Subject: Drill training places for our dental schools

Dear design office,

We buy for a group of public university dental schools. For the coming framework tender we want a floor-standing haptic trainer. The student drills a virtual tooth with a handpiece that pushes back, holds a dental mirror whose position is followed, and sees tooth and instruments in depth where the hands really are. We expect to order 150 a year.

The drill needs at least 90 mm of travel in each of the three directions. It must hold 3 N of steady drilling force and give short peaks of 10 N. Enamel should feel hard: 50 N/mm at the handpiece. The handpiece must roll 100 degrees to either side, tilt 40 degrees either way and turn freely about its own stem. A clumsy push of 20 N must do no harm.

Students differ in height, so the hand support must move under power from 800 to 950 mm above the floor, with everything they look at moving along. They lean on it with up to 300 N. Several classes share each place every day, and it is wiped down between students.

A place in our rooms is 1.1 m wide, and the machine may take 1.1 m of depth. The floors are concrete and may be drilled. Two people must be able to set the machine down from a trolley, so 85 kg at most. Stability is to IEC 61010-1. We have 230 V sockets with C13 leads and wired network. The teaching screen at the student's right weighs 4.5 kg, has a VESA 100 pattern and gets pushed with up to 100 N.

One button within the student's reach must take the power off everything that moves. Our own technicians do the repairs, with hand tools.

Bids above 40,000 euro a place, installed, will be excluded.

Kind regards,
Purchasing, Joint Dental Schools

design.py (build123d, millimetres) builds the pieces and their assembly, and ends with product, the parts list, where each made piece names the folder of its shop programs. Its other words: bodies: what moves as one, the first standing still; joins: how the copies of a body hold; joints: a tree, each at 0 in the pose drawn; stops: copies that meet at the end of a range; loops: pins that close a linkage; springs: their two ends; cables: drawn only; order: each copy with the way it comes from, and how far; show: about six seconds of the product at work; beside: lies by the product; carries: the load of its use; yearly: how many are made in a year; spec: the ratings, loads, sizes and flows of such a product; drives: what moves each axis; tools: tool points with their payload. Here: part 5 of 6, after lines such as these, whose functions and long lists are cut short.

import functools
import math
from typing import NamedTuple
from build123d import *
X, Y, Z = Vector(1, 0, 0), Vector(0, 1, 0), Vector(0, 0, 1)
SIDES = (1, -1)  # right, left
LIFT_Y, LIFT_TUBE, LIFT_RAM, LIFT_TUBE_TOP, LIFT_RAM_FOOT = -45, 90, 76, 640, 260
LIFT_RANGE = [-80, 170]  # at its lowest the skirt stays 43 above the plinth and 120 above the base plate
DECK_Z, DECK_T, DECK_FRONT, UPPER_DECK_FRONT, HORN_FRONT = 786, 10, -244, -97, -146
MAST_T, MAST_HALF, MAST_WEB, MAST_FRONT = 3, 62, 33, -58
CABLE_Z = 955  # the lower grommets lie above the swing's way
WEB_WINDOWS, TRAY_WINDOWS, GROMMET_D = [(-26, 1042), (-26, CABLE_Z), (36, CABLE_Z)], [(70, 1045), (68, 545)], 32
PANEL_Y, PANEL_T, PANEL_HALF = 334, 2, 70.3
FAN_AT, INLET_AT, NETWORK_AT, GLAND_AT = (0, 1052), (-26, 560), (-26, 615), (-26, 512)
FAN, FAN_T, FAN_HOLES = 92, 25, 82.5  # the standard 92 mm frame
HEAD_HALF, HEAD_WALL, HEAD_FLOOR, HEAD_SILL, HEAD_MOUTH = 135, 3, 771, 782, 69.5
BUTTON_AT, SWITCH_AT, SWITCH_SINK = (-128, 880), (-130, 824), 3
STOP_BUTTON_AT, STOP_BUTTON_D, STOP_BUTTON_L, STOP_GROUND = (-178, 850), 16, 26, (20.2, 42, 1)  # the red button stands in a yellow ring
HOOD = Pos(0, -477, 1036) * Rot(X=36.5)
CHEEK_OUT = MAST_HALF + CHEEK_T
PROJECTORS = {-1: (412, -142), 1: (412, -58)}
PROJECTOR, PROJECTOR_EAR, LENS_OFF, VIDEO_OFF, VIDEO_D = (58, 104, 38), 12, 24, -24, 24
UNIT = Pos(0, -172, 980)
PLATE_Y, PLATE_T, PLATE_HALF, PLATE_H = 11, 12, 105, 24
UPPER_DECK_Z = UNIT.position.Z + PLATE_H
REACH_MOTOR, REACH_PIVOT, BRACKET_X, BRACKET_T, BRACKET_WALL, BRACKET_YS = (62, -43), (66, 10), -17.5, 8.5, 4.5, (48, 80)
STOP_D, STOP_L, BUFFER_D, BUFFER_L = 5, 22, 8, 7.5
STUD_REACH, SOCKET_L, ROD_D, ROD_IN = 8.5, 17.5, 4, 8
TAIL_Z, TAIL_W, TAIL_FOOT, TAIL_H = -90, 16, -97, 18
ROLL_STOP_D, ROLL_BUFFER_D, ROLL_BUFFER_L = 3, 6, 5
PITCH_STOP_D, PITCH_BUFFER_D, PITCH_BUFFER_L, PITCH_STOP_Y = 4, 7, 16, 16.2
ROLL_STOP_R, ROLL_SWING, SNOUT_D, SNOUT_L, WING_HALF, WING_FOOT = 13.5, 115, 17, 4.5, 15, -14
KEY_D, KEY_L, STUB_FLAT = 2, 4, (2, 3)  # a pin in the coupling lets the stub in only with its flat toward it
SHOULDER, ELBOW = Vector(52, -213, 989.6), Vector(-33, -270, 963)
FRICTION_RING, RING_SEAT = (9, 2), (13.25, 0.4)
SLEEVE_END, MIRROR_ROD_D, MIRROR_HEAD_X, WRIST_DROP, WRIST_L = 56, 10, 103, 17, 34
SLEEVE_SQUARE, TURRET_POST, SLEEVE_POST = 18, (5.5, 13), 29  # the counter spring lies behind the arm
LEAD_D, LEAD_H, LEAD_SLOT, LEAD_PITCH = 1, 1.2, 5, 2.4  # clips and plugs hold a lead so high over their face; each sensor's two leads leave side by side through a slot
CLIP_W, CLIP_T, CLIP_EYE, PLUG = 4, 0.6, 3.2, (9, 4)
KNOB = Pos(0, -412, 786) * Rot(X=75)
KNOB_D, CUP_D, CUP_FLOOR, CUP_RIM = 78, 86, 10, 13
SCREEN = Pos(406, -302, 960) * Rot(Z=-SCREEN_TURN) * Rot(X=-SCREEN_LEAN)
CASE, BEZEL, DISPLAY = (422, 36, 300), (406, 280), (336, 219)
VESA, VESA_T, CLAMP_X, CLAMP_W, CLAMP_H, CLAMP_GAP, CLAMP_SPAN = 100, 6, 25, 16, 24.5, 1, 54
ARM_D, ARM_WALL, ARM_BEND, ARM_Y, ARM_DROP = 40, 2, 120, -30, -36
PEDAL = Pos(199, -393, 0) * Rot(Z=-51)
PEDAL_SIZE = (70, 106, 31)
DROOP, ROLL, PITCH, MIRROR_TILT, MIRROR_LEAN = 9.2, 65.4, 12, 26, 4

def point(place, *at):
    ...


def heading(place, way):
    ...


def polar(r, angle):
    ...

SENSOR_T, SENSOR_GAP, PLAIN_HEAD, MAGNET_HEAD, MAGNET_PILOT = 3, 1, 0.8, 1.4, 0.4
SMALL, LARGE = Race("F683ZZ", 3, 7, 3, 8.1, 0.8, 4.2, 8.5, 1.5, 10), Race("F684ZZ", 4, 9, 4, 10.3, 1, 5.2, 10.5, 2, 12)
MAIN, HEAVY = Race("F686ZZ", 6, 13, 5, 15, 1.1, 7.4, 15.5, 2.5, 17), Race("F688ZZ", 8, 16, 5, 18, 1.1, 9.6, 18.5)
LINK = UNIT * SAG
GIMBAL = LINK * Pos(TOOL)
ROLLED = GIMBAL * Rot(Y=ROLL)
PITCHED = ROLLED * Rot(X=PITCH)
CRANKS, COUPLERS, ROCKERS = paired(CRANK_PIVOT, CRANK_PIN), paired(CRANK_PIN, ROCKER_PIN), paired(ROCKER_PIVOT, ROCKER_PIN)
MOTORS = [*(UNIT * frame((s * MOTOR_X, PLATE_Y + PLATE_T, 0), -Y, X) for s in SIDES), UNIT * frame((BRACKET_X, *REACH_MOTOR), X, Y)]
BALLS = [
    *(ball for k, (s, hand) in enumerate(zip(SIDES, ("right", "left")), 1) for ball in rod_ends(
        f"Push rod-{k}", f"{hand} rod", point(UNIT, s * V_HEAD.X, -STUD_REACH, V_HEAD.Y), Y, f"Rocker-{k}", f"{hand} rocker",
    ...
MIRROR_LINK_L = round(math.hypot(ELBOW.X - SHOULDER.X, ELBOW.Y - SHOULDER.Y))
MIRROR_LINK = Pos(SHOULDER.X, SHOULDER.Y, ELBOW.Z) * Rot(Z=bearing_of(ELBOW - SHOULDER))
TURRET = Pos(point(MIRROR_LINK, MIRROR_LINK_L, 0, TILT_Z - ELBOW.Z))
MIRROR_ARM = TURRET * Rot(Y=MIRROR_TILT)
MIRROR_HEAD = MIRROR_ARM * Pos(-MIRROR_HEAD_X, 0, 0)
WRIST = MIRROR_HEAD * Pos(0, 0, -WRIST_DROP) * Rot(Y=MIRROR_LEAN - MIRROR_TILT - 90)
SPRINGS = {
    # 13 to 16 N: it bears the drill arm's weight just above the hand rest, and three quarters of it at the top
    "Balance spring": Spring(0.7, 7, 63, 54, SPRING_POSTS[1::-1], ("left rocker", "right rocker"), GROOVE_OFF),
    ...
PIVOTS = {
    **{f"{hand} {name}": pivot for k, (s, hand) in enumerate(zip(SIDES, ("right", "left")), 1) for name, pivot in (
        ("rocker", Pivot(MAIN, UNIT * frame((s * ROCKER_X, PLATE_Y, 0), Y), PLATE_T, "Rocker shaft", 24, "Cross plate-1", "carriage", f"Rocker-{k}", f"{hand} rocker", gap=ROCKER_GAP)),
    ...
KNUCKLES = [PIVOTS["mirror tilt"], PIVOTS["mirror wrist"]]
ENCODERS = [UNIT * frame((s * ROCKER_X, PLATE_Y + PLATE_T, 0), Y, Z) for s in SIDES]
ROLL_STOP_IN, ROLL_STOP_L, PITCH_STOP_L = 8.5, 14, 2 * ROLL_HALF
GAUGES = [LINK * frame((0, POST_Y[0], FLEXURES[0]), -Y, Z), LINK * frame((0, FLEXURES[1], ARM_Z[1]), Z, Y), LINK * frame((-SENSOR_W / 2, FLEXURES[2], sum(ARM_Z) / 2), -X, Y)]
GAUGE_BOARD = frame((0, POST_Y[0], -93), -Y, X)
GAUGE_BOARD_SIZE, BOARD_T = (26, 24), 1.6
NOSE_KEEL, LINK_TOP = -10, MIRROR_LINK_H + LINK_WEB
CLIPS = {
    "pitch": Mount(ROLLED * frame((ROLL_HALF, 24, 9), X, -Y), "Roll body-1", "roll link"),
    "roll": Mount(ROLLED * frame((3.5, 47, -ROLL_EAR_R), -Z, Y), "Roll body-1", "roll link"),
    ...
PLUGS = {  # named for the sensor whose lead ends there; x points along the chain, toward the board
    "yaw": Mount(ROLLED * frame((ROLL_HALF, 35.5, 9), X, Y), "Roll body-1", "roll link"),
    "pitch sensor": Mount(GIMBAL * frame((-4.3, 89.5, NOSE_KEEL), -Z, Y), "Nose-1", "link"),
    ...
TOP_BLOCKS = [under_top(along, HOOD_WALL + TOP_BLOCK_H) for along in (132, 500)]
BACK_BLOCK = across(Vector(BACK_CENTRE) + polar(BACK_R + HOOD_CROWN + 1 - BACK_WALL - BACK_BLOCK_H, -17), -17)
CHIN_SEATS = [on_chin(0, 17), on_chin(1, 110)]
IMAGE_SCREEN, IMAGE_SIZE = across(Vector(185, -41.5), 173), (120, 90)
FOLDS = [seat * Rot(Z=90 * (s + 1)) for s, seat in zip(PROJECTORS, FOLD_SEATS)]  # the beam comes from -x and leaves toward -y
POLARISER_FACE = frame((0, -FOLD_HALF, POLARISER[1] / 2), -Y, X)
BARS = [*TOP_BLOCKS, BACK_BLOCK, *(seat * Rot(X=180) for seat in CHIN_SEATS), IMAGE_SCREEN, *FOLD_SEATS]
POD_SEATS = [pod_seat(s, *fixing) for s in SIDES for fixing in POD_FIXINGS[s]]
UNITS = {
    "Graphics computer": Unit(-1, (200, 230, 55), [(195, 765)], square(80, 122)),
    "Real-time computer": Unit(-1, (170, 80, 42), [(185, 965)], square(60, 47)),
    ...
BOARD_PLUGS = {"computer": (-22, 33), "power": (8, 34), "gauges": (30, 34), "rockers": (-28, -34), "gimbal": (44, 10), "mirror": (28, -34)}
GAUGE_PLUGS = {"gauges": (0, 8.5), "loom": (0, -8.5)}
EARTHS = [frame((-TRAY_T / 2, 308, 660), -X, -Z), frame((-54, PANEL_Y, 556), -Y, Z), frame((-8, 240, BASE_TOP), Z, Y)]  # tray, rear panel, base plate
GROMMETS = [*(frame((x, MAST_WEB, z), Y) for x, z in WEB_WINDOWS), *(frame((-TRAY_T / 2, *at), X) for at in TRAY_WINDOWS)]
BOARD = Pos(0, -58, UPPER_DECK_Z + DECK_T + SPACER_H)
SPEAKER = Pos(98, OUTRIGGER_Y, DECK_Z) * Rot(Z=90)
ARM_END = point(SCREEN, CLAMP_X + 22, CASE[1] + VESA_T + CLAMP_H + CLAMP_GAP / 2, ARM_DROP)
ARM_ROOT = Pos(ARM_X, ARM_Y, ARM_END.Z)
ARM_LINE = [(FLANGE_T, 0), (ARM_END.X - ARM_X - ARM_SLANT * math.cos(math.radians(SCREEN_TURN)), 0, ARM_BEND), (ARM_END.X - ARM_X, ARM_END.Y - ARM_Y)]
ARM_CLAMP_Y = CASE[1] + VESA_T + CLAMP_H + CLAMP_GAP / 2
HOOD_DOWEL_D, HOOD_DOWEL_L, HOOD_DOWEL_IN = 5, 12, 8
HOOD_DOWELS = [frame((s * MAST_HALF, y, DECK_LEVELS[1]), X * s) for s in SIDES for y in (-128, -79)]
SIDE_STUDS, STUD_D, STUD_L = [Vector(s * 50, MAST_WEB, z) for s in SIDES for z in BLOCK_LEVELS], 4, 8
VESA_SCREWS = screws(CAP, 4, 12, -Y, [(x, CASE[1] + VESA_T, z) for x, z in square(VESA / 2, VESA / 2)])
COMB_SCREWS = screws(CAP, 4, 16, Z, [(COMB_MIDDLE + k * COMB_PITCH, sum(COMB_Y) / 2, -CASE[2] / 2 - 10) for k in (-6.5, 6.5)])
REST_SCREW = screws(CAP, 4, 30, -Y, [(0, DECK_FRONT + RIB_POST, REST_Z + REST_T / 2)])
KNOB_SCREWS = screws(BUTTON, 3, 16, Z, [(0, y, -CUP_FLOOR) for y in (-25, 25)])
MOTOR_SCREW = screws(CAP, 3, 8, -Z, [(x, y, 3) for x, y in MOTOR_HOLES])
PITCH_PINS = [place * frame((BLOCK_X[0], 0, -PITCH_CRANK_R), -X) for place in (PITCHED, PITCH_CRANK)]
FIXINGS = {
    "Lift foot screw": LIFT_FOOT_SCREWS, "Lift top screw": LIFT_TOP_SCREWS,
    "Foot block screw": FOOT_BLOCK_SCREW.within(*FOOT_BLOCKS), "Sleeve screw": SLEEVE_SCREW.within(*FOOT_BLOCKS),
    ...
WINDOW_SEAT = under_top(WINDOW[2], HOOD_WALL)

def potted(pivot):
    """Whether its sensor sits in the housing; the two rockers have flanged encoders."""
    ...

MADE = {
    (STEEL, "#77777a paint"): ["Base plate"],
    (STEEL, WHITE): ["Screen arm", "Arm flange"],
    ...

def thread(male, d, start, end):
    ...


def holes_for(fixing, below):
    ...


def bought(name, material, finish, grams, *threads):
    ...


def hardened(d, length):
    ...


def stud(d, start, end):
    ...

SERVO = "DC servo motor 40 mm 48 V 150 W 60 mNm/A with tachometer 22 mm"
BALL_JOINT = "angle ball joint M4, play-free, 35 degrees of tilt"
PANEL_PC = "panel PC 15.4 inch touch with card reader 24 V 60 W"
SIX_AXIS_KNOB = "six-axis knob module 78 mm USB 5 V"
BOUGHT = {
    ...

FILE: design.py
    "Right polariser": bought("right-handed circular polariser 42 x 42", "glass", "dark grey plastic", 4),
    "Hood dowel": bought(f"extractable dowel pin {HOOD_DOWEL_D} m6 x {HOOD_DOWEL_L} with M3 pulling thread", "bearing steel", "steel", 1.6),
    "Image screen": bought("polarisation-keeping rear projection glass 120 x 90 x 3", "glass", "light grey plastic", 81),
    "Viewing mirror": bought("front-surface mirror 118 x 88 x 3", "glass", "chrome", 78),
    "Window": bought("coated grey glass 128 x 106 x 3", "glass", "#0d1512 plastic", 102),
    "Beam dowel": {"bought": "ISO2338 4x16"},
    "Plate dowel": {"bought": "ISO2338 3x12"},
    "Nose dowel": {"bought": "ISO2338 3x16"},
    "Tail dowel": {"bought": "ISO2338 3x12"},
    "Stop pin": hardened(STOP_D, STOP_L),
    "Roll stop": hardened(ROLL_STOP_D, ROLL_STOP_L),
    "Pitch stop": hardened(PITCH_STOP_D, PITCH_STOP_L),
    "Handle key": hardened(KEY_D, KEY_L),
    "Motor": bought(SERVO, "steel", "black paint", 520, holes_for(MOTOR_SCREW, 3)),
    "Motor shaft": bought(SERVO, "steel", "steel", 24),
    "Rocker encoder": bought("magnetic angle encoder 20 mm, flanged, 17 bit self-calibrating SPI 5 V", "aluminium", "aluminium", 12),
    "Buffer": bought(f"rubber sleeve 4.8 x {BUFFER_D} x {BUFFER_L}", "rubber NBR", "black rubber", 0.3),
    "Spring post": bought("grooved spring anchor M3 x 12", "stainless steel", "stainless steel", 1, stud(3, -5, 0)),
    "Short post": bought("spring anchor M3 x 8", "stainless steel", "stainless steel", 0.6, stud(3, -4, 0)),
    "Ball stud": bought(BALL_JOINT, "steel", "steel", 2, stud(ROD_D, STUD_REACH, STUD_REACH + 6)),
    "Ball socket": bought(BALL_JOINT, "zinc", "zinc steel", 5, [thread(False, ROD_D, X * SOCKET_L, X * (SOCKET_L - ROD_IN - 0.7))]),
    "Lock nut": {"bought": "ISO4035 M4"},
    "Strain gauge": bought("foil strain gauge, full bridge 350 ohm 5 V", "PET", "#c98a2b plastic", 0.05),
    "Shoulder screw": bought("shoulder screw M2, shoulder 3 x 3.2", "stainless steel", "stainless steel", 0.4, stud(2, -2.8, 0)),
    "Thumb screw": bought("knurled thumb screw M3 x 6 with dog point", "stainless steel", "stainless steel", 1, stud(3, 0, 4)),
    "Friction ring": {"bought": "ORING {}x{}".format(*FRICTION_RING)},
    "Knob base": bought(SIX_AXIS_KNOB, "steel", "stainless steel", 330, holes_for(KNOB_SCREWS, CUP_FLOOR)),
    "Knob cap": bought(SIX_AXIS_KNOB, "TPE", "black rubber", 45),
    "Screen case": bought(PANEL_PC, "ABS", "black plastic", 4290, holes_for(VESA_SCREWS, VESA_T), holes_for(COMB_SCREWS, 10)),
    "Screen bezel": bought(PANEL_PC, "aluminium", "#c9c9cc paint", 100),
    "Display": bought(PANEL_PC, "glass", "#dfe3ee plastic", 110),
    **{name: {"bought": f"{fixing.kind} M{fixing.d}x{fixing.length}"} for name, fixing in FIXINGS.items()},
    **{f"Spacer {race.bore}x{long:g}": bought(f"ground inner-ring spacer {race.bore} x {race.shoulder} x {long:g}", "stainless steel", "stainless steel", round(0.006 * (race.shoulder ** 2 - race.bore ** 2) * long, 2))
       for pivot in PIVOTS.values() for race in [pivot.race] for _, long in pivot.spacers},
}
SIZES = {SMALL: "Small", LARGE: "Large", MAIN: "Main", HEAVY: "Heavy"}
for race, size in SIZES.items():
    for part in ("outer", "inner"):
        BOUGHT[f"{size} {part} ring"] = bought(f"flanged ball bearing {race.name}, radial play MC4", "bearing steel", "steel", round(race.outside ** 2 * race.width / 600, 1))
    BOUGHT[f"{size} preload shim"] = bought(f"precision shim {race.bore} x {race.shoulder}, picked from 0.05 to 0.3 in steps of 0.01", "stainless steel", "stainless steel", round(0.001 * (race.shoulder ** 2 - race.bore ** 2), 3))
for race, size in list(SIZES.items())[:-1]:
    BOUGHT[f"{size} magnet"] = bought(f"diametric magnet {race.bore} x {race.magnet}", "steel", "nickel", round(0.006 * race.bore ** 2 * race.magnet, 2))
    BOUGHT[f"{size} angle sensor"] = bought(f"potted magnetic angle sensor {race.sensor} mm with two moulded side leads, {17 if race is MAIN else 14} bit 5 V", "PBT-GF30", "black plastic", 0.5)


# ---------------------------------------------------------------- product: bodies and joins

def copies(name, count=None):
    return [f"{name}-{k}" for k in range(1, (count or len(FIXINGS[name].seats)) + 1)]


def ones(*names):
    return [f"{name}-1" for name in names]


class Kit(NamedTuple):
    """The copies that make up a pivot."""
    outer: list
    inner: list
    shafts: list
    spacers: list
    shim: list
    magnet: list
    sensor: list


def kit(name):
    pivot = PIVOTS[name]
    size = SIZES[pivot.race]
    earlier = [p for p in list(PIVOTS.values())[:list(PIVOTS).index(name)] if p.race is pivot.race]

    def next_one(test):
        return sum(map(test, earlier)) + 1

    lengths = [long for p in [*earlier, pivot] for _, long in p.spacers]
    return Kit(*([f"{size} {part} ring-{2 * len(earlier) + n}" for n in (1, 2)] for part in ("outer", "inner")),
               [f"{pivot.shaft}-{next_one(lambda p: p.shaft == pivot.shaft) + n}" for n in range(len(pivot.necks))],
               [f"Spacer {pivot.race.bore}x{lengths[n]:g}-{lengths[:n].count(lengths[n]) + 1}" for n in (-2, -1)],
               [f"{size} preload shim-{next_one(lambda p: p.preload > 0)}"] * (pivot.preload > 0),
               [f"{size} magnet-{next_one(lambda p: p.sensed)}"] * pivot.sensed, [f"{size} angle sensor-{next_one(potted)}"] * potted(pivot))


SUPPORT_RINGS = [f"Main {part} ring-{2 * sum(pivot.race is MAIN for pivot in PIVOTS.values()) + 1}" for part in ("outer", "inner")]

HANDS = ((1, "right"), (2, "left"))
GROUND_SCREWS = ["Lift foot screw", "Foot block screw", "Sleeve screw", "Earth screw"]
MOVING_SCREWS = ["Crank screw", "Swing screw", "Tail screw", "Nose screw", "Gauge board screw", "Knuckle screw", "Clip screw"]
BODIES = {
    "ground": ones("Base plate", "Lift tube", "Sleeve front", "Plinth", "Pedal base"),
    "treadle": ones("Pedal treadle"),
    "carriage": [
        *ones("Lift ram", "Deck", "Outrigger", "Upper deck", "Mast", "Arm bar", "Tray", "Column cover", "Right side", "Left side", "Spine", "Spine block", "Rear panel", "Right head cover", "Left head cover",
              "Power button", "Height switch", "Stop ground", "Stop button", "Stop nut", "Fan", "Mains inlet", "Network socket", "Cable gland", "Gland nut", "Interface board", "Speaker",
              "Hood top", "Hood back", "Right hood side", "Left hood side", "Right cheek", "Left cheek", "Chin", "Right pod", "Left pod", "Back block",
              "Left polariser", "Right polariser", "Image screen", "Viewing mirror", "Window", "Beam", "Cross plate", "Motor bracket", "Shaft support", "Spring block", "Short post", "Hanger", "Mirror bridge",
              "Rest plate", "Hand rest", "Knob cup", "Knob base", "Knob cap", "Screen arm", "Arm flange", "Cable bush", "Tube plug", "Screen plate", "Screen case", "Screen bezel", "Display", "Slotted strip"),
        *(copy for name, count in {"Earth lug": 2, "Earth nut": 2, "Fan nut": 4, "Tray nut": 4, "Panel nut": 4, "Side stud": 6, "Ear spacer": 2, "Rib": 2,
                                   "Deck shim": 2, "Skirt block": 2, "Skirt lug": 2, "Skirt stud": 2, "Pod block": len(POD_SEATS), "Hood dowel": len(HOOD_DOWELS),
                                   "Grommet": len(GROMMETS), "Front block": 6, "Rear block": 6, "Cover spacer": 4, "Board spacer": 4, "Cross bar": len(BARS), "Top block": 2, "Projector": 2, "Fold bracket": 2, "Fold mirror": 2,
                                   "Beam dowel": 2, "Plate dowel": 2, "Support dowel": 2, "Motor": 3, "Rocker encoder": 2, "Stop pin": 4, "Buffer": 4, "Strut": 2, "Clamp saddle": 2, "Clamp cap": 2}.items() for copy in copies(name, count)),
        *(copy for name, unit in UNITS.items() for copy in copies(name, len(unit.places))), SUPPORT_RINGS[0],
        *(copy for name in FIXINGS if name not in GROUND_SCREWS + MOVING_SCREWS for copy in copies(name))],
    **{f"{hand} {link}": [f"{name}-{k}" for name in names] for k, hand in HANDS for link, names in (
        ("crank", ("Crank", "Motor shaft", "Crank screw")), ("coupler", ("Coupler",)), ("rocker", ("Rocker", "Spring post")), ("rod", ("Push rod",)))},
    "reach crank": ["Reach crank-1", "Motor shaft-3", "Crank screw-3", SUPPORT_RINGS[1]],
    "reach coupler": ones("Reach coupler"),
    "reach rocker": ["Reach rocker-1", "Short post-2", "Reach spring-1"],
    "reach rod": ones("Reach rod"),
    "hanger rod": ones("Hanger rod"),
    "swing": ones("Swing", "Swing screw"),
    "link": [*ones("Tail beam", "Force sensor", "Nose", "Nose screw", "Gauge board"), *copies("Nose dowel", 2), *copies("Tail dowel", 2), *copies("Strain gauge", 3), *copies("Tail screw"), *copies("Gauge board screw")],
    "roll link": ones("Roll body", "Roll stop", "Roll buffer", "Pitch stop", "Pitch buffer"),
    "pitch block": ["Pitch block-1", "Shoulder screw-1"],
    "pitch crank": ["Pitch crank-1", "Shoulder screw-2"],
    "pitch link": ones("Pitch link"),
    "drill": ones("Handle coupling", "Handle key", "Thumb screw", "Handle neck", "Handle grip"),
    "mirror link": ones("Mirror link"),
    "turret": [*ones("Turret", "Friction ring", "Knuckle washer", "Knuckle screw"), "Spring post-3"],
    "mirror sleeve": [*ones("Mirror sleeve", "Twist stop", "Counter spring"), "Spring post-4"],
    "mirror head": [*ones("Mirror rod", "Mirror head"), "Knuckle washer-2", "Knuckle screw-2"],
    "mirror wrist": ones("Mirror wrist"),
    "mirror": ones("Mirror handle"),
}
BODIES["right rocker"].append("Balance spring-1")

JOINS = [
    *([side_piece, "Sleeve front-1", "weld"] for side_piece in copies("Sleeve side", 2)), ["Sleeve side-1", "Sleeve side-2", "weld"],
    ["Plinth-1", "Base plate-1", "rests"], ["Arm flange-1", "Screen arm-1", "weld"],
    *([f"{block}-{k}", "Right side-1" if k <= 3 else "Left side-1", "glue"] for block in ("Front block", "Rear block") for k in range(1, 7)),
    *([f"{piece}-{k}", f"{hand.title()} side-1", "glue"] for piece in ("Skirt block", "Skirt lug") for k, hand in HANDS),
    *([f"Pod block-{k}", "Right hood side-1" if k <= 3 else "Left hood side-1", "glue"] for k in range(1, 7)),
    *([piece, "Column cover-1", "press"] for piece in copies("Skirt stud", 2)),  # clinched
    *([piece, "Mast-1", "press"] for piece in copies("Tray nut", 4) + copies("Side stud", 6)), *([nut, "Tray-1", "press"] for nut in copies("Panel nut", 4)),  # clinched
    ["Ear spacer-1", "Right head cover-1", "glue"], ["Ear spacer-2", "Left head cover-1", "glue"],
    *([f"Cover spacer-{k}", "Right head cover-1" if k <= 2 else "Left head cover-1", "glue"] for k in range(1, 5)),
    ["Spine block-1", "Spine-1", "glue"], ["Top block-1", "Hood top-1", "glue"], ["Top block-2", "Hood top-1", "glue"], ["Back block-1", "Hood back-1", "glue"],
    ["Window-1", "Hood top-1", "glue"], ["Viewing mirror-1", "Chin-1", "glue"],
    ["Image screen-1", "Cross bar-6", "glue"], *([glass, f"Fold bracket-{k}", "glue"] for k, hand in enumerate(("Left", "Right"), 1) for glass in (f"Fold mirror-{k}", f"{hand} polariser-1")),
    *([dowel, "Upper deck-1", "press"] for dowel in copies("Hood dowel", len(HOOD_DOWELS))),
    ["Stop ground-1", "Left head cover-1", "glue"], ["Power button-1", "Left head cover-1", "snap"], ["Height switch-1", "Left head cover-1", "snap"], ["Mains inlet-1", "Rear panel-1", "snap"], ["Network socket-1", "Rear panel-1", "snap"],
    *([dowel, "Beam-1", "press"] for dowel in copies("Beam dowel", 2) + copies("Plate dowel", 2)),
    *([dowel, "Force sensor-1", "press"] for dowel in copies("Nose dowel", 2) + copies("Tail dowel", 2)),
    *([f"Stop pin-{k}", other, "press"] for k in range(1, 5) for other in ("Cross plate-1" if k <= 2 else "Beam-1", f"Buffer-{k}")),
    *([gauge, "Force sensor-1", "glue"] for gauge in copies("Strain gauge", 3)),
    *([crank, shaft, "clamp"] for crank, shaft in zip([*copies("Crank", 2), "Reach crank-1"], copies("Motor shaft", 3))),
    ["Roll stop-1", "Roll body-1", "press"], ["Pitch stop-1", "Roll body-1", "press"], ["Handle key-1", "Handle coupling-1", "press"],
    ["Roll buffer-1", "Roll stop-1", "press"], ["Pitch buffer-1", "Pitch stop-1", "press"],
    [SUPPORT_RINGS[0], "Shaft support-1", "glue"],  # retaining compound
    *([dowel, "Motor bracket-1", "press"] for dowel in copies("Support dowel", 2)),
    ["Handle neck-1", "Handle grip-1", "glue"], ["Mirror rod-1", "Mirror head-1", "press"], ["Twist stop-1", "Mirror sleeve-1", "press"],
    ["Tube plug-1", "Screen arm-1", "press"], ["Cable bush-1", "Arm bar-1", "press"],
    *([f"Grommet-{k}", "Mast-1" if k <= len(WEB_WINDOWS) else "Tray-1", "snap"] for k in range(1, len(GROMMETS) + 1)),
    *([half, "Screen arm-1", "clamp"] for half in copies("Clamp saddle", 2) + copies("Clamp cap", 2)),  # slackened, they set the screen's lean; it is no joint here
    ["Screen bezel-1", "Screen case-1", "glue"], ["Display-1", "Screen case-1", "glue"],  # the panel PC comes with both bonded in
]
for name, pivot in PIVOTS.items():
    parts = kit(name)
    BODIES[pivot.housing_body] += parts.outer + parts.sensor
    BODIES[pivot.hub_body] += parts.inner + parts.shafts + parts.spacers + parts.shim + parts.magnet
    seated = "press" if pivot.preload else "glue"  # retaining compound, which cures with the shaft in place
    JOINS += [*([outer, pivot.housing, seated] for outer in parts.outer), *([pivot.hub, shaft, "press"] for shaft in parts.shafts),
              *([magnet, parts.shafts[0], "glue"] for magnet in parts.magnet), *([sensor, pivot.housing, "glue"] for sensor in parts.sensor)]
for k, clip in enumerate(CLIPS.values(), 1):
    BODIES[clip.body] += [f"Lead clip-{k}", f"Clip screw-{k}"]
for k, plug in enumerate(PLUGS.values(), 1):
    BODIES[plug.body].append(f"Lead plug-{k}")
    JOINS.append([f"Lead plug-{k}", plug.host, "glue"])  # the socket half
for k, ball in enumerate(BALLS, 1):
    BODIES[ball.host_body].append(f"Ball stud-{k}")
    BODIES[ball.rod_body] += [f"Ball socket-{k}"] + [f"Lock nut-{k}"] * (k < len(BALLS))


# ---------------------------------------------------------------- product: joints

def hinge(name, on, moves, place, way=Z, **more):
    return {"name": name, "type": "hinge", "on": on, "moves": moves, "at": tuple(place.position), "axis": tuple(heading(place, way)), **more}


def pivoted(name, **more):
    pivot = PIVOTS[name]
    on, moves = (pivot.hub_body, pivot.housing_body) if pivot in KNUCKLES else (pivot.housing_body, pivot.hub_body)
    return hinge(name, on, moves, pivot.place, **more)


def pin_loop(name):
    pivot = PIVOTS[name]
    return {"between": [pivot.housing_body, pivot.hub_body], "at": tuple(pivot.place.position), "axis": tuple(heading(pivot.place, Z))}


def ball_joint(name, ball, on, moves):
    return {"name": name, "type": "ball", "on": on, "moves": moves, "at": tuple(ball.at), "axis": tuple(ball.stud), "range": [-BALL_TILT, BALL_TILT]}


BALL_TILT, PITCH_SWING, TWIST_SWING = 35, 44.8, 156.3
# The motors' ranges span 100 mm each way, and the rockers meet their buffers just beyond. The hand rest takes that cube's two lower side edges, the buffers its two upper ones,
# and the mirror's turret the part that it stands in. Not every mix of these angles is free
V_RANGE, REACH_RANGE = [-48, 154], [-60, 61]
UPRIGHT = {"roll": -ROLL, "pitch": PITCH}
LEANING = {"right motor": 60, "left motor": 60, "roll": -ROLL, "pitch": PITCH - 44, "yaw": 90}  # the handle lies toward the user, as it is held
CARRIED = {"mirror wrist": 60, "mirror tilt": -16}
JOINTS = [
    {"name": "lift", "type": "slide", "on": "ground", "moves": "carriage", "at": (0, LIFT_Y, LIFT_TUBE_TOP), "axis": tuple(Z), "range": LIFT_RANGE},
    hinge("pedal", "ground", "treadle", PEDAL * Pos(0, PEDAL_SIZE[1] - 14, 20), X, range=[0, 6], holds_by=ones("Pedal base", "Pedal treadle")),  # its own spring lifts it back to 0
    hinge("right motor", "carriage", "right crank", MOTORS[0], range=V_RANGE),
    hinge("left motor", "carriage", "left crank", MOTORS[1], -Z, range=V_RANGE),
    hinge("reach motor", "carriage", "reach crank", MOTORS[2], range=REACH_RANGE),
    *(joint for hand in ("right", "left", "reach") for joint in (
        hinge(f"{hand} crank pin", f"{hand} crank", f"{hand} coupler", PIVOTS[f"{hand} crank pin"].place), pivoted(f"{hand} rocker"))),
    *(ball_joint(ball.rod_body, ball, ball.host_body, ball.rod_body) for ball in BALLS[:-1:2]),
    pivoted("swing"),
    ball_joint("tail", BALLS[-1], "swing", "link"),
    pivoted("roll", range=[-ROLL - ROLL_SWING, ROLL_SWING - ROLL], holds_by="hand", after=LEANING),
    pivoted("pitch", range=[PITCH - PITCH_SWING, PITCH + PITCH_SWING], holds_by="hand", after={"roll": -ROLL}),
    pivoted("pitch sensor"),
    hinge("pitch link", "pitch block", "pitch link", PITCH_PINS[0]),
    pivoted("yaw", holds_by="hand", after=UPRIGHT),
    pivoted("mirror shoulder", range=[-4, 68], after=CARRIED),  # shoulder and elbow end at the head covers, so each one's range shifts with the other
    pivoted("mirror elbow", range=[-12, 180], after=CARRIED),
    pivoted("mirror tilt", range=[-44, 3.5], holds_by=ones("Friction ring", "Mirror sleeve")),
    pivoted("mirror twist", range=[-TWIST_SWING, TWIST_SWING], holds_by="hand", after={**CARRIED, "mirror tilt": -MIRROR_TILT, "mirror shoulder": 6, "mirror elbow": 30}),
    pivoted("mirror wrist", range=[-66, 144], holds_by="hand"),
    pivoted("mirror spin"),
]
LOOPS = [
    *(pin_loop(f"{hand} rocker pin") for hand in ("right", "left", "reach")),
    *({"between": [ball.rod_body, "link"], "type": "ball", "at": tuple(ball.at), "axis": tuple(ball.stud)} for ball in BALLS[1::2]),
    {"between": ["pitch link", "pitch crank"], "at": tuple(PITCH_PINS[1].position), "axis": tuple(heading(PITCH_PINS[1], Z))},
]


# ---------------------------------------------------------------- product: order of assembly

def put(what, way=None, travel=30):
    step = {"put": [what] if isinstance(what, str) else what}
    return step if way is None else {**step, "from": tuple(way), "travel": travel}


def group(name, first, *steps):
    return {"group": name, "steps": [put(first), *steps]}


def driven(name, test=lambda at: True):
    """The steps that drive a set of screws, one for each way that they point."""
    fixing, ways = FIXINGS[name], {}
    for copy, (at, way) in zip(copies(name), fixing.seats):
        if test(at):
            ways.setdefault(tuple(round(-v, 6) for v in way), []).append(copy)
    return [put(names, way, fixing.length + 3) for way, names in ways.items()]


def on_reach_drive(at):
    return at.Z < UNIT.position.Z - PLATE_H


def on_tray(at):
    return at.Y < PANEL_Y


def along(name):
    return heading(PIVOTS[name].place, Z)


def bearings(name):
    """Each is pushed in by its flange; spacer and shim go between them, in a fork on either side of the hub."""
    parts, pivot, way = kit(name), PIVOTS[name], along(name)
    near, far = (put([outer, inner], way * -s, 20) for s, outer, inner in zip(SIDES, parts.outer, parts.inner))
    between = [put(copy, way, 15 if pivot.forked else pivot.span + 12) for copy in parts.spacers[:1] + parts.shim]
    return [*[put(parts.spacers[1], -way, 15)] * pivot.forked, near, *between, far]


def shafted(name):
    parts, pivot = kit(name), PIVOTS[name]
    return [*(put(shaft, along(name) * s, pivot.long + 12) for s, shaft in zip(SIDES, parts.shafts)), *[put(parts.spacers[1], -along(name), 25)] * (not pivot.forked)]


def sensing(name):
    return [put(copy, along(name), 20) for copy in kit(name).magnet + kit(name).sensor]


def hung(name, hub=None):
    """Bearings and shaft go into the housing, the hub is pressed on while the shaft's head is backed, and the sensor goes behind it."""
    return [*bearings(name), *shafted(name), put(hub or PIVOTS[name].hub, -along(name), 25), *sensing(name)]


def pinned(name, hub, way):
    """The hub goes into the fork, then the bearings into its ears and the shaft through all three."""
    return [put(hub, way), *bearings(name), *shafted(name), *sensing(name)]


def knuckled(k, name, hub, way):
    return [*pinned(name, hub, way), put(f"Knuckle washer-{k}", -along(name), 8), put(f"Knuckle screw-{k}", -along(name), 8)]


def clipped(host):
    """The plugs and clips of a link."""
    return [put(f"{name}-{k}", heading(mount.place, Z), 8) for name, mounts in (("Lead plug", PLUGS), ("Lead clip", CLIPS), ("Clip screw", CLIPS))
            for k, mount in enumerate(mounts.values(), 1) if mount.host == host]


def ball_end(k):
    ball = BALLS[k - 1]
    return [put(f"Lock nut-{k}", -ball.shank, 15), put([f"Ball socket-{k}", f"Ball stud-{k}"], -ball.shank, 15)]


def linkage(k, hand):
    lengthwise = heading(COUPLERS[SIDES[k - 1]], X)
    forks = [step for name, way in ((f"{hand} crank pin", -lengthwise), (f"{hand} rocker pin", lengthwise)) for step in pinned(name, PIVOTS[name].hub, way)]
    return group(f"{hand} linkage", f"Coupler-{k}", *forks, put(f"Spring post-{k}", -Y))


def in_hood_from(copy, place, way=Z, travel=20):
    return put(copy, heading(HOOD * place, way), travel)


ORDER = [
    put("Base plate-1"), put(copies("Glide", 4), -Z), put(ones("Lift tube", "Lift ram"), Z), *driven("Lift foot screw"), put(copies("Foot block", 4), Z), *driven("Foot block screw"),
    put("Earth lug-3", Z), *driven("Earth screw"),
    group("sleeve", "Sleeve front-1", put("Sleeve side-1", X), put("Sleeve side-2", -X)),
    put("@sleeve", Z, 800), *driven("Sleeve screw"), put("Plinth-1", Z, 800),
    group("mast", "Mast-1", put(copies("Tray nut", 4) + copies("Side stud", 6), -Y, 15), put(copies("Grommet", 3), -Y, 10)),
    group("deck", "Deck-1", put(copies("Rib", 2), Z), *driven("Rib screw")), put("@deck", Z), *driven("Lift top screw"),
    put("@mast", Y, 150), put("Deck shim-1", Z), *driven("Deck screw"), put("Upper deck-1", -Y, 150), put("Deck shim-2", Z, 60), *driven("Upper deck screw"),
    put("Arm bar-1", X), *driven("Arm bar screw"),
    group("electrics", "Tray-1", put(copies("Panel nut", 4), -Y, 10), *driven("Earth stud", on_tray), put("Earth lug-1", -X), put("Earth nut-1", -X),
          *(put(copies(name, len(unit.places)), X * unit.hand) for name, unit in UNITS.items()), *driven("Unit screw"), put(copies("Grommet", 5)[3:], -X, 10)),
    put("@electrics", Y), *driven("Tray screw"),
    group("spine", "Spine-1", put("Spine block-1", -Z, 50)), put("@spine", Z, 60), *driven("Spine screw"),
    *(step for k, (s, hand) in enumerate(zip(SIDES, ("right", "left"))) for step in (
        group(f"{hand} side", f"{hand.title()} side-1", put([*copies("Front block", 6)[3 * k:3 * k + 3], *copies("Rear block", 6)[3 * k:3 * k + 3], f"Skirt block-{k + 1}", f"Skirt lug-{k + 1}"], X * -s, 60)),
        {"put": [f"@{hand} side"], "path": [(0, STUD_L - MAST_T + 0.4, 0), (80 * s, 0, 0)]})),
    group("rear panel", "Rear panel-1", put("Fan-1", -Y), *driven("Fan screw"), put(copies("Fan nut", 4), -Y), put(ones("Mains inlet", "Network socket", "Cable gland"), Y, 50), put("Gland nut-1", -Y),
          *driven("Earth stud", lambda at: not on_tray(at)), put("Earth lug-2", -Y), put("Earth nut-2", -Y)),
    put("@rear panel", Y, 80), *driven("Panel screw"), *driven("Rear block screw"), *driven("Skirt screw"),
    group("column cover", "Column cover-1", put(copies("Skirt stud", 2), -Y, 10)), put("@column cover", -Y, 300), *driven("Cover screw"),
    group("screen arm", "Screen arm-1", put("Arm flange-1", -X), put("Tube plug-1", heading(SCREEN, X))), put("@screen arm", X), *driven("Arm screw"), put("Cable bush-1", -X, 34),
    put("Outrigger-1", -Z), *driven("Outrigger screw"), put("Speaker-1", Z), *driven("Speaker screw"),

    *(group(ball.rod_body, ball.rod, *ball_end(k), *ball_end(k + 1)) for k, ball in zip((1, 3, 5, 7), BALLS[::2])),
    group("coupling", "Handle coupling-1", put("Handle key-1", heading(PITCHED, -Y), 8)), group("pitch block", "Pitch block-1", *hung("yaw", "@coupling")),
    group("gimbal", "Roll body-1", put("Roll stop-1", heading(ROLLED, Y)), put("Roll buffer-1", heading(ROLLED, Y)), *hung("pitch sensor"),
          put("Pitch buffer-1", heading(ROLLED, Z)), put("Pitch stop-1", heading(ROLLED, X)), *pinned("pitch", "@pitch block", heading(ROLLED, -Y)),
          put("Pitch link-1", heading(ROLLED, -X)), put(copies("Shoulder screw", 2), heading(ROLLED, -X), 12), *clipped("Roll body-1")),
    group("nose", "Nose-1", *clipped("Nose-1"), *hung("roll", "@gimbal")),
    group("link", "Force sensor-1", *(put(copy, heading(place, Z), 5) for copy, place in zip(copies("Strain gauge", 3), GAUGES)),
          put("Gauge board-1", heading(LINK, -Y)), *driven("Gauge board screw"), put(copies("Tail dowel", 2), heading(LINK, Z), 80), put("Tail beam-1", heading(LINK, Z), 80), *driven("Tail screw"),
          put(copies("Nose dowel", 2), -X), put("@nose", -X), *driven("Nose screw"), put("@right rod", heading(LINK, -Y), 8), put("@left rod", heading(LINK, -Y), 8)),
    group("swing", "Swing-1", ball_end(len(BALLS))[-1], *driven("Swing screw")),
    *(linkage(k, hand) for k, hand in HANDS),
    group("reach drive", "Motor bracket-1", put(["Motor-3", "Motor shaft-3"], -X), *driven("Reach motor screw"), put(copies("Support dowel", 2), X)),
    group("shaft support", "Shaft support-1", put(SUPPORT_RINGS, -X)),
    group("reach linkage", "Reach coupler-1", *hung("reach crank pin"), *hung("reach rocker pin"), put("Short post-2", X)),
    group("cross plate", "Cross plate-1", put(copies("Motor", 2) + copies("Motor shaft", 2), Y), *driven("Motor screw"), put(copies("Stop pin", 2), -Y), put(copies("Buffer", 2), -Y),
          *(step for k, hand in HANDS for step in (*bearings(f"{hand} rocker"), *shafted(f"{hand} rocker")))),
    group("haptic unit", "Beam-1", put(copies("Stop pin", 4)[2:], X), put(copies("Buffer", 4)[2:], X), put("@reach drive", -Z), *driven("Bracket screw"),
          *hung("reach rocker", ["@reach linkage", "@shaft support"]), *driven("Support screw"), *driven("Crank screw", on_reach_drive),
          put("Spring block-1", Z), *driven("Spring block screw"), put("Short post-1", X), put("Reach spring-1", X),
          *bearings("swing"), *shafted("swing"), put(copies("Plate dowel", 2), -Y), put("@cross plate", -Y, 110), *driven("Cross plate screw"),
          put("@right linkage", -Y), put("@left linkage", -Y), *driven("Crank screw", lambda at: not on_reach_drive(at)), put("Balance spring-1", -Y),
          *sensing("right rocker"), *sensing("left rocker"), put(copies("Rocker encoder", 2), Y), *driven("Encoder screw"),
          put("@link", -Y, 200), put("@swing", X), put("Hanger-1", -X), *driven("Hanger screw"), put("@hanger rod", -X), {"put": ["@reach rod"], "path": [(8, 0, 0), (0, 0, 22), (0, 45, 0), (120, 0, 0)]}),
    put("@haptic unit", -Y, 250), put(copies("Beam dowel", 2), Z), *driven("Beam screw"),
    put(copies("Board spacer", 4), Z), put("Interface board-1", Z), *driven("Board screw"),

    group("mirror head", "Mirror head-1", put("Mirror rod-1", heading(MIRROR_ARM, X)), *clipped("Mirror head-1")),
    group("mirror wrist", "Mirror wrist-1", *hung("mirror spin"), *clipped("Mirror wrist-1"), *knuckled(2, "mirror wrist", "@mirror head", heading(WRIST, X))),
    group("turret", "Turret-1", put("Friction ring-1", -Y)),
    group("mirror sleeve", "Mirror sleeve-1", put("Twist stop-1", heading(MIRROR_ARM, -X)), *hung("mirror twist", "@mirror wrist"), *clipped("Mirror sleeve-1"),
          *knuckled(1, "mirror tilt", "@turret", heading(MIRROR_ARM, X)), put(copies("Spring post", 4)[2:], Y), put("Counter spring-1", Y)),
    group("mirror link", "Mirror link-1", *clipped("Mirror link-1"), *hung("mirror elbow", "@mirror sleeve")),
    group("mirror arm", "Mirror bridge-1", *hung("mirror shoulder", "@mirror link")),
    put("@mirror arm", Z), *driven("Bridge screw"),

    group("hood top", "Hood top-1", in_hood_from("Window-1", WINDOW_SEAT, -Z, 40), *(in_hood_from(f"Top block-{k}", place, -Z) for k, place in enumerate(TOP_BLOCKS, 1))),
    group("hood back", "Hood back-1", in_hood_from("Back block-1", BACK_BLOCK, -Z, 50)),
    group("chin", "Chin-1", in_hood_from("Viewing mirror-1", CHIN_SEATS[0])),
    *(group(f"fold {k}", f"Fold bracket-{k}", in_hood_from(f"Fold mirror-{k}", place, travel=40), in_hood_from(f"{hand} polariser-1", place * POLARISER_FACE))
      for k, (hand, place) in enumerate(zip(("Left", "Right"), FOLDS), 1)),
    *(group(f"{hand} hood side", f"{hand.title()} hood side-1", put(copies("Pod block", 6)[3 * k:3 * k + 3], X * s)) for k, (s, hand) in enumerate(zip(SIDES, ("right", "left")))),
    group("hood", "Right cheek-1", put(copies("Cross bar", len(BARS)), -X), *driven("Bar screw", lambda at: at.X > 0),
          in_hood_from("Image screen-1", IMAGE_SCREEN, travel=30), put("@fold 1", -X, 100), put("@fold 2", -X, 100), *driven("Fold screw"),
          put("Left cheek-1", -X), *driven("Bar screw", lambda at: at.X < 0), put("Projector-1", -X), put("Projector-2", X), *driven("Projector screw"),
          put("@right hood side", X, 80), put("@left hood side", -X, 80), *driven("Hood side screw"),
          put("@hood top", heading(HOOD, Z), 50), in_hood_from("@hood back", BACK_BLOCK, travel=100), *driven("Hood block screw"),
          put("@chin", heading(HOOD, (0, -0.6, -0.8))), *driven("Chin screw"), put("Right pod-1", X, 70), put("Left pod-1", -X, 70), *driven("Pod screw")),
    put("@hood", Z, 150), put(copies("Hood dowel", 2), X, 15), put(copies("Hood dowel", 4)[2:], -X, 15), *driven("Hood screw"),

    group("knob", "Knob cup-1", put(ones("Knob base", "Knob cap"), heading(KNOB, Z)), *driven("Knob screw")),
    group("rest", "Hand rest-1", put(copies("Strut", 2), -Z), *driven("Strut top screw"), put("Rest plate-1", Y), *driven("Strut end screw"), put("@knob", -Z, 90), *driven("Cup screw")),
    put("@rest", -Y, 200), *driven("Rest plate screw"),
    *({"put": [screw], "path": [(0, REST_SCREW.length + 3, 0), (60 * s, 0, 0)]} for screw, s in zip(copies("Rest screw"), SIDES)),
    group("right head cover", "Right head cover-1", put([*copies("Cover spacer", 2), "Ear spacer-1"], Z)), {"put": ["@right head cover"], "path": [(80, 0, 0), (0, -300, 0)]},
    group("left head cover", "Left head cover-1", put([*copies("Cover spacer", 4)[2:], "Ear spacer-2"], Z), put(ones("Power button", "Height switch"), -X),
          put("Stop ground-1", -X), put("Stop button-1", -X, 50), put("Stop nut-1", X)),
    put("@left head cover", -X, 140), *driven("Head cover screw"), *driven("Ear screw"),
    group("handle", "Handle grip-1", put("Handle neck-1", heading(PITCHED, -Z))), put("@handle", heading(PITCHED, Z), 12), put("Thumb screw-1", heading(PITCHED, Y), 8),
    group("screen plate", "Screen plate-1", put(copies("Clamp saddle", 2), heading(SCREEN, Y)), *driven("Saddle screw")),
    group("screen", ones("Screen case", "Screen bezel", "Display"), put("@screen plate", heading(SCREEN, Y)), *driven("VESA screw"), put("Slotted strip-1", heading(SCREEN, -Z)), *driven("Strip screw")),
    put("@screen", heading(SCREEN, -Y)), put(copies("Clamp cap", 2), heading(SCREEN, Y)), *driven("Clamp screw"),
    put(ones("Pedal base", "Pedal treadle"), Z),
]


# ---------------------------------------------------------------- product: cables

def cable(d, *legs, finish="black rubber"):
    """A cable through corners, each rounded to a radius of a good three diameters. A leg is a body and its corners."""
    corners = [(body, Vector(at)) for body, *points in legs for at in points]
    ways = [(b[1] - a[1]) for a, b in zip(corners, corners[1:])]
    through = [(*corners[0], ways[0])]
    for (body, at), before, after in zip(corners[1:], ways, ways[1:]):
        room = [way.length * (0.9 if way is ways[0] or way is ways[-1] else 0.49) for way in (before, after)]
        reach = min(max(3.4 * d * math.tan(math.radians(before.get_angle(after) / 2)), 0.3 * min(before.length, after.length, 30 * d)), *room)
        through += [(body, at - before.normalized() * reach, before), (body, at + after.normalized() * reach, after)]
    through.append((*corners[-1], ways[-1]))
    return {"d": d, "finish": finish, "through": [[body, tuple(at), tuple(way.normalized())] for body, at, way in through]}


def leg(body, place, *points):
    return (body, *(point(place, at) for at in points))


def fixed(*points):
    return ("carriage", *points)


def plugged(name, high=28):
    return leg("carriage", BOARD, (*BOARD_PLUGS[name], high), (*BOARD_PLUGS[name], BOARD_T))


def backwards(body, *points):
    return (body, *points[::-1])


def lead(name, hand, out):
    """The way from a sensor's outlet to a corner so far from the axis; hand picks one of its two leads."""
    pivot = PIVOTS[name]
    return leg(pivot.housing_body, pivot.place * Pos(0, hand * LEAD_PITCH / 2, pivot.span + pivot.race.ledge + SENSOR_T / 2), (pivot.race.sensor / 2 + 0.5, 0, 0), (out, 0, 0))


def held_by(mount, *along):
    """Corners on the line through a clip or plug."""
    return leg(mount.body, mount.place, *((x, 0, LEAD_H) for x in along))


def into(name, *corners):
    return held_by(PLUGS[name], *corners, -PLUG[0] / 2)


def out_of(name, *corners):
    return held_by(PLUGS[name], PLUG[0] / 2, *corners)


def coil(r, start, end, first, turns):
    """A loose coil round the mirror's rod, from the head to the sleeve; it opens and closes as the rod twists."""
    corners = round(8 * turns)
    return [leg("mirror head" if k < corners / 2 else "mirror sleeve", MIRROR_HEAD, (start + (end - start) * k / corners, *tuple(polar(r, first - 45 * k))[:2])) for k in range(corners + 1)]


def round_the_cheek(s, off, z):
    """From a rocker's encoder over the cross plate and in front of the hood's cheek, up to a height; off lays two leads side by side."""
    (x, rear, low), front, over = point(ENCODERS[SIDES.index(s)], 0, -s * off, 15), HORN_FRONT - 7, UPPER_DECK_Z + 6 - off
    return fixed((x, rear, low), (x, rear + 10, low), (x, rear + 10, over), (x, front, over), (x - 38 * s, front, over), (x - 38 * s, front, z))


def along_link(x):
    """Along the tail beam's left side, out of the reach rocker's way, and up beside the swing; x lays two looms side by side."""
    left = -TAIL_W / 2 - LEAD_H
    return (leg("link", LINK, (x - 14, -30, -76), (x - 14, -14, -76), (left, 16, x - 85), (left, 102, x - 85), (left, 114 - x, -76), (x, 128, -77)), leg("swing", UNIT, (x + 9, 140, -60), (x + 9, 144, -26)),
            leg("carriage", UNIT, (x + 9, 186, -14), (x + 9, 186, 72)))


def video(s, x):
    y, z = PROJECTORS[s]
    return cable(5, fixed((x, 95, 865), (x, 68, 865), (x, 68, 1115)), leg("carriage", HOOD, (s * 36, 392, -182), (s * 36, y + VIDEO_OFF, z), (s * CHEEK_OUT, y + VIDEO_OFF, z)))


def from_the_deck(x, z, end):
    """Up the mast's left corner, through its web and on to the graphics computer."""
    return fixed((-43, -40, z), (-43, -4, z), (-52, 8, z), (-52, 22, z), (-52, 22, CABLE_Z + 4), (x, 22, CABLE_Z + 4), (x, 70, CABLE_Z + 4), (x, 70, end), (x, 95, end))


CORES = ((0, "black plastic"), (1.6, "red plastic"))
ARM_BEND_AT = point(ARM_ROOT, *ARM_LINE[1][:2], 0)
FLOOR_RUN = [(190, 430), (335, 398), (403, 312), (454, 169), (467, 10), (433, -132), (382, -225), (316, -293)]

# 230 V 7 A at most: fused and filtered inlet to both supplies. Its earth wire goes to a stud of its own in the tray, and from there to the rear panel and the base plate.
# 24 V 42 A, drive supply: by two 6 mm2 leads to the enable relay (50 A), and through its fused outputs to the three servo amplifiers (1 A each at the motor's rated 3 A,
#   11 A at its peak of 15 A; one cable to each motor and tachometer) and through the reversing height switch to the lift (5 A): 38 A with all at their peak.
# 24 V 13 A, logic supply: graphics computer (by two 1.5 mm2 leads: 5 A, and 5 A more that it passes on), real-time computer (1 A) and, through a 1 A fuse, interface board and relay coil (0.3 A).
# The graphics computer feeds the panel PC, both projectors, the knob and the speaker.
# 5 V 0.5 A, interface board: gauge board with its three bridges (the converter takes this rail as its reference and measures against the amplifiers' zero), and three chains of angle sensors (gimbal, rockers, mirror arm).
# Stop: the relay's coil lies in series with both contacts of the red stop button and with the board's watchdog.
# Either drops the three motors and the lift, and the relay then shorts the motors, which brakes them.
# It pulls in again only through its start input, when the power button is pressed. One yellow cable serves both buttons; a short one leads on from the power button to the stop.
# The power button's other contact starts the graphics computer, which is set to ignore it while it runs
CABLES = [
    cable(6, fixed((-26, 296, 560), (-26, 63, 552), (22, 63, 552), (22, 86, 552))),
    cable(6, fixed((22, 86, 610), (22, 63, 610), (22, 63, 705), (22, 100.5, 705))),
    cable(2.5, fixed((-18, 296, 575), (-18, 278, 575), (-12, 290, 626), point(EARTHS[0], 15, 0, 1)), finish="green plastic"),
    cable(2.5, fixed(point(EARTHS[1], 15, 0, 1), point(EARTHS[1], 15, 0, 14), (-44, 322, 634), (-12, 322, 634), point(EARTHS[0], 14, 0, 1)), finish="green plastic"),
    cable(2.5, fixed(point(EARTHS[0], 16, 0, 1), (-7, 304, 620), (-7, 304, 470)), ("ground", (-8, 50, 340), (-8, 300, 190), (-8, 290, 30), point(EARTHS[2], 15, 0, 1)), finish="green plastic"),
    *(cable(4.5, fixed((42.5, 280, 610 + 4 * k), (64, 280 - 4 * k, 610 + 4 * k), (60, 280 - 4 * k, 1030 - 4 * k), (24, 245, 1030 - 4 * k), (24, 215, 1030 - 4 * k)), finish=core) for k, core in CORES),
    cable(3, fixed((31.5, 308, 780), (46, 308, 780), (46, 308, 978), (12, 308, 978), (12, 294, 978)), finish="red plastic"),
    cable(3, fixed((12, 260, 993), (12, 260, 1072), (12, 112, 1072), (18, 68, 1051), (-17, 68, 1051), (-18, 50, 1044), (-18, 10, 1044)), plugged("power", 24)),
    cable(3, fixed((26, 155, 1036), (26, 74, 1046), (-34, 74, 1046), (-34, 125, 1046), (-34, 125, 1005)), finish="grey plastic"),
    cable(3, fixed((SWITCH_SINK + 18 - HEAD_HALF, BUTTON_AT[0], BUTTON_AT[1] - 4), (-92, BUTTON_AT[0], BUTTON_AT[1] - 4), (-76, -108, 814), (-36, -96, 814), (-34, 4, 807), (46, 16, 807),
                   (46, 29, CABLE_Z - 28), (38, 27, CABLE_Z - 9), (36, 68, CABLE_Z - 9), (42, 104, 1024), (30, 135, 1024), (30, 155, 1024)), finish="yellow plastic"),
    cable(2, fixed((STOP_BUTTON_L - HEAD_HALF, *STOP_BUTTON_AT), (-96, *STOP_BUTTON_AT), (-96, BUTTON_AT[0] - 6, BUTTON_AT[1]),
                   (SWITCH_SINK + 18 - HEAD_HALF, BUTTON_AT[0] - 6, BUTTON_AT[1])), finish="yellow plastic"),
    *(cable(4, fixed((20, y0, 1001), (20, y0, 982), (18, y1, 950), (18, y1, 926)), finish="red plastic") for y0, y1 in ((170, 125), (198, 200), (203, 250))),
    cable(4, fixed((25.5, 105, 895), (56, 105, 895), (44, 75, CABLE_Z + 4), (46, 22, CABLE_Z + 4), (52, 4, CABLE_Z + 12), (49, -20, 980), (49, -54, 980))),
    cable(4, fixed((25.5, 185, 895), (56, 185, 895), (36, 75, CABLE_Z + 7), (36, 22, CABLE_Z + 7), (10, 22, 980), (-49, 22, 980), (-49, -54, 980))),
    cable(4, fixed((25.5, 265, 895), (56, 265, 895), (32, 75, CABLE_Z + 4), (32, 23, CABLE_Z + 4), (6, 23, 974), (-52, 23, 974), (-52, 23, 902), (-51, -76, 896), (BRACKET_X - 84, -110, 896), (BRACKET_X - 84, -110, 926))),
    cable(4, fixed((22, 155, 1015), (42, 110, 1005), (42, 66, CABLE_Z - 5), (42, 24, CABLE_Z - 5), (49, 22, CABLE_Z - 30), (52, 20, 802), (-39, 8, 802), (-39, -88, 808), (-85, -122, 816), (-118, -122, 816))),
    cable(4, fixed((-118, -136, 832), (-92, -136, 832), (-66, -116, 814), (-36, -100, 814), (0, -75, 816), (0, LIFT_Y, 816), (0, LIFT_Y, DECK_Z))),
    cable(4, fixed((14, 100.5, 755), (14, 60, 755), (14, 60, 1040), (-20, 60, 1040), (-20, 60, 985), (-20, 100, 985)), finish="red plastic"),
    *(cable(3, fixed((14 - 2 * k, 100.5, 688), (14 - 2 * k, 58, 688), (14 - 2 * k, 58, 539 + 2 * k), (2 * k - 20, 58, 539 + 2 * k), (2 * k - 20, 58, 670), (2 * k - 20, 95, 670)), finish=core) for k, core in CORES),
    cable(5, fixed((-30, 200, 880), (-30, 200, 925)), finish="blue plastic"),
    cable(5, fixed((-26, 308, 615), (-26, 255, 615), (-26, 255, 650)), finish="blue plastic"),
    *(cable(1.5, fixed((-45, PANEL_Y - FAN_T, 1028 + k), (-45, 294, 1028 + k), (-30, 288, 990 + k), (-30, 270, 990 + k)), finish=core) for k, core in CORES),
    *(cable(3, fixed((-12, 150 + 8 * k, 1005), (-12, 150 + 8 * k, 1024), (-14, 78, 1036 + 4 * k), (34, 78, 1036 + 4 * k), (34, 86, 978), (10, y, 955), (10, y, 926)), finish="grey plastic")
      for k, y in enumerate((85, 165, 245))),
    cable(5, fixed((-26, 100, 995), (-26, 72, 995), (-28, 54, 1039), (-28, 14, 1039), point(BOARD, -22, 58, 44)), plugged("computer", 44), finish="grey plastic"),
    cable(3, fixed((18, 155, 1045), (18, 72, 1054), (-20, 72, 1054), (-21, 50, 1047), (-21, 10, 1047)), plugged("power")),
    video(-1, -36), video(1, -28),
    cable(6, fixed((-18, 95, 840), (-18, 64, 840), (-22, 64, CABLE_Z + 3), (-22, 18, CABLE_Z + 3), (10, 28, CABLE_Z + 30), (54, 28, CABLE_Z + 30), (54, 28, ARM_END.Z), (46, ARM_Y, ARM_END.Z), ARM_BEND_AT),
          leg("carriage", SCREEN, (100, ARM_CLAMP_Y, ARM_DROP), (100, CASE[1], ARM_DROP))),
    cable(3, leg("carriage", KNOB, (0, 0, 0), (0, 0, -32)), fixed((-18, -300, 812), (-28, -266, 801), (-30, -206, 801), (-43, -192, 801)), from_the_deck(-32, 801, 820)),
    *(cable(1.5, leg("carriage", SPEAKER, (18, 0, 8 + k), (34, 0, 8 + k)), fixed((76, -126, 807 + k), (40, -98, 807 + k), (-38, -68, 803 + k)), from_the_deck(-29 + k, 805 + k, 805 + k), finish=core) for k, core in CORES),
    *(cable(1.5, leg("carriage", Pos(0, 0, k), (SWITCH_SINK + 18 - HEAD_HALF, *BUTTON_AT), (-92, *BUTTON_AT), (-70, -100, 811), (-43, -92, 811)), from_the_deck(-25 + k, 809 + k, 790 + k), finish=core)
      for k, core in CORES),

    cable(5, fixed((-35, 270, 940), (-48, 308, 940), (-48, 306, 640), (-54, 285, 560), (-26, 275, GLAND_AT[1]), (GLAND_AT[0], 385, GLAND_AT[1]), (20, 385, 440)),
          ("ground", (50, 400, 130), (60, 400, 2.5), *((x, y, 2.5) for x, y in FLOOR_RUN), point(PEDAL, 0, PEDAL_SIZE[1] - 2, 8))),

    *(cable(1, leg("link", gauge, (5 * s, 0, 0.2), (5 * s, 0, 4)), leg("link", LINK, *more), leg("link", LINK * GAUGE_BOARD, (2 * s, GAUGE_PLUGS["gauges"][1], 8), (2 * s, GAUGE_PLUGS["gauges"][1], BOARD_T)))
      for gauge, s, more in zip(GAUGES, (-1, 1, -1), ([], [(-14, -51, -36), (-14, -48, -70)], [(-14, -50, -64)]))),
    cable(2, backwards(*leg("link", LINK * GAUGE_BOARD, (-18, 0, 10), (*GAUGE_PLUGS["loom"], 12), (*GAUGE_PLUGS["loom"], BOARD_T))), *along_link(1), plugged("gauges")),
    # The loop between two anchors, and what it needs when drawn taut at the worse end of the range: pitch 70 and 44, roll 80 and 49, wrist 65 and 26,
    # twist (a coil) 138 and 118, tilt with elbow 141 and 82, shoulder 92 and 46
    cable(LEAD_D, lead("yaw", 1, 27), leg("roll link", ROLLED, (27, 0, 0), (27, 6, 12)), into("yaw", -24)),
    cable(LEAD_D, out_of("yaw", 11), leg("roll link", ROLLED, (16, 46.5, -13)), backwards(*lead("pitch sensor", 1, 13))),
    cable(LEAD_D, lead("pitch sensor", -1, 18), held_by(CLIPS["roll"], -7, 8), leg("roll link", ROLLED, (3.5, 55, -26)), leg("link", GIMBAL, (-6, 62, -36), (-4.3, 72, -30)), into("pitch sensor", -17.5)),
    cable(LEAD_D, out_of("pitch sensor", 12), leg("link", GIMBAL, (-17, 101.5, -9)), backwards(*lead("roll", -1, 17))),
    cable(1.5, lead("roll", 1, 20), leg("link", LINK, (-15, -50, -72)), *along_link(-1.5), plugged("gimbal")),
    cable(2, round_the_cheek(1, 0, 1031), backwards(*round_the_cheek(-1, 3, 1031))),
    cable(2, round_the_cheek(-1, -3, 1046), fixed((-30, -112, 1046)), plugged("rockers", 22)),
    cable(LEAD_D, lead("reach rocker", 1, 54), plugged("rockers", 20)),
    cable(LEAD_D, lead("mirror spin", -1, 9.2), leg("mirror wrist", WRIST, (-40, 3, -9.2)), into("mirror spin", -12)),
    cable(LEAD_D, out_of("mirror spin", 9), backwards(*lead("mirror wrist", -1, 13))),
    cable(LEAD_D, lead("mirror wrist", 1, 13), leg("mirror wrist", WRIST, (-13, 26, LEAD_PITCH / 2)), leg("mirror head", MIRROR_HEAD, (0, 26, -WRIST_DROP), (-7, 22, 2.8)), held_by(CLIPS["head"], 9, -7),
          *coil(8, 13, 36, -20, 2.25), leg("mirror sleeve", MIRROR_ARM, (-63, -4.5, -14.5)), into("mirror wrist", -14)),
    cable(LEAD_D, out_of("mirror wrist", 10), leg("mirror sleeve", MIRROR_ARM, (-25, -3.2, -17)), backwards(*lead("mirror twist", -1, 17))),
    cable(LEAD_D, lead("mirror twist", 1, SLEEVE_SQUARE / 2 + LEAD_H), into("mirror twist")),
    cable(LEAD_D, out_of("mirror twist", 11), leg("mirror sleeve", MIRROR_ARM, (-39.5, 12, -16)), backwards(*lead("mirror tilt", 1, 16))),
    cable(LEAD_D, lead("mirror tilt", -1, 15), leg("mirror sleeve", MIRROR_ARM, (0, 32, -15)), leg("turret", TURRET, (0, 32, 0), (0, 32, 55), (0, 0, 55)), into("mirror tilt", -25)),
    cable(LEAD_D, out_of("mirror tilt", 11), leg("mirror link", MIRROR_LINK, (MIRROR_LINK_L - 36, 15, LINK_TOP + LEAD_H)), backwards(*lead("mirror elbow", 1, 15))),
    cable(LEAD_D, lead("mirror elbow", -1, 19), leg("mirror link", MIRROR_LINK, (MIRROR_LINK_L - 44, 19, LINK_TOP + LEAD_H)), into("mirror elbow", -11)),
    cable(LEAD_D, out_of("mirror elbow", 22), leg("mirror link", MIRROR_LINK, (25, 0, 66)), fixed(SHOULDER + Vector(-LEAD_PITCH / 2, -26, 39)), backwards(*lead("mirror shoulder", -1, 26))),
    cable(1.5, lead("mirror shoulder", 1, 20), fixed(SHOULDER + Vector(18, -20, 29), SHOULDER + Vector(18, 0, 36), (40, -204, 1026), (0, -186, 1023), (0, -134, 1022), (24, -112, 1052)), plugged("mirror")),
]

product = {
    "name": "Haptic dental trainer",
    "yearly": 150,
    "pieces": {**{name: {"folder": name.lower().replace(" ", "_"), "material": material, "finish": finish} for (material, finish), names in MADE.items() for name in names}, **BOUGHT},
    "bodies": BODIES,
    "joins": JOINS,
    "joints": JOINTS,
    "loops": LOOPS,
    "stops": [{"joint": joint, "at": middle + s * swing, "between": ones(*between)} for s in SIDES for joint, middle, swing, between in (
        ("mirror twist", 0, TWIST_SWING, ("Mirror rod", "Twist stop")), ("roll", -ROLL, ROLL_SWING, ("Roll buffer", "Nose")), ("pitch", PITCH, PITCH_SWING, ("Pitch buffer", "Pitch block")))],
    "drives": [
        {"joint": "lift", "by": ones("Lift tube", "Lift ram"), "rated": 1400, "peak": 1400, "speed": 20, "brake": True},
        *({"joint": f"{hand} motor", "by": [f"Motor-{k}", f"Motor shaft-{k}"], "rated": 0.187, "peak": 0.9, "speed": 1500} for k, hand in (*HANDS, (3, "reach")))],
    "tools": [{"on": "Pitch block-1", "at": tuple(ROLLED.position), "payload_kg": 0.3}],
    "springs": [{"copy": f"{name}-1", **{end: [body, tuple(at)] for end, body, at in zip(("from", "to"), spring.bodies, spring.hooks)}} for name, spring in SPRINGS.items()],
    "cables": CABLES,
    "beside": ones("Pedal base"),
    "order": ORDER,
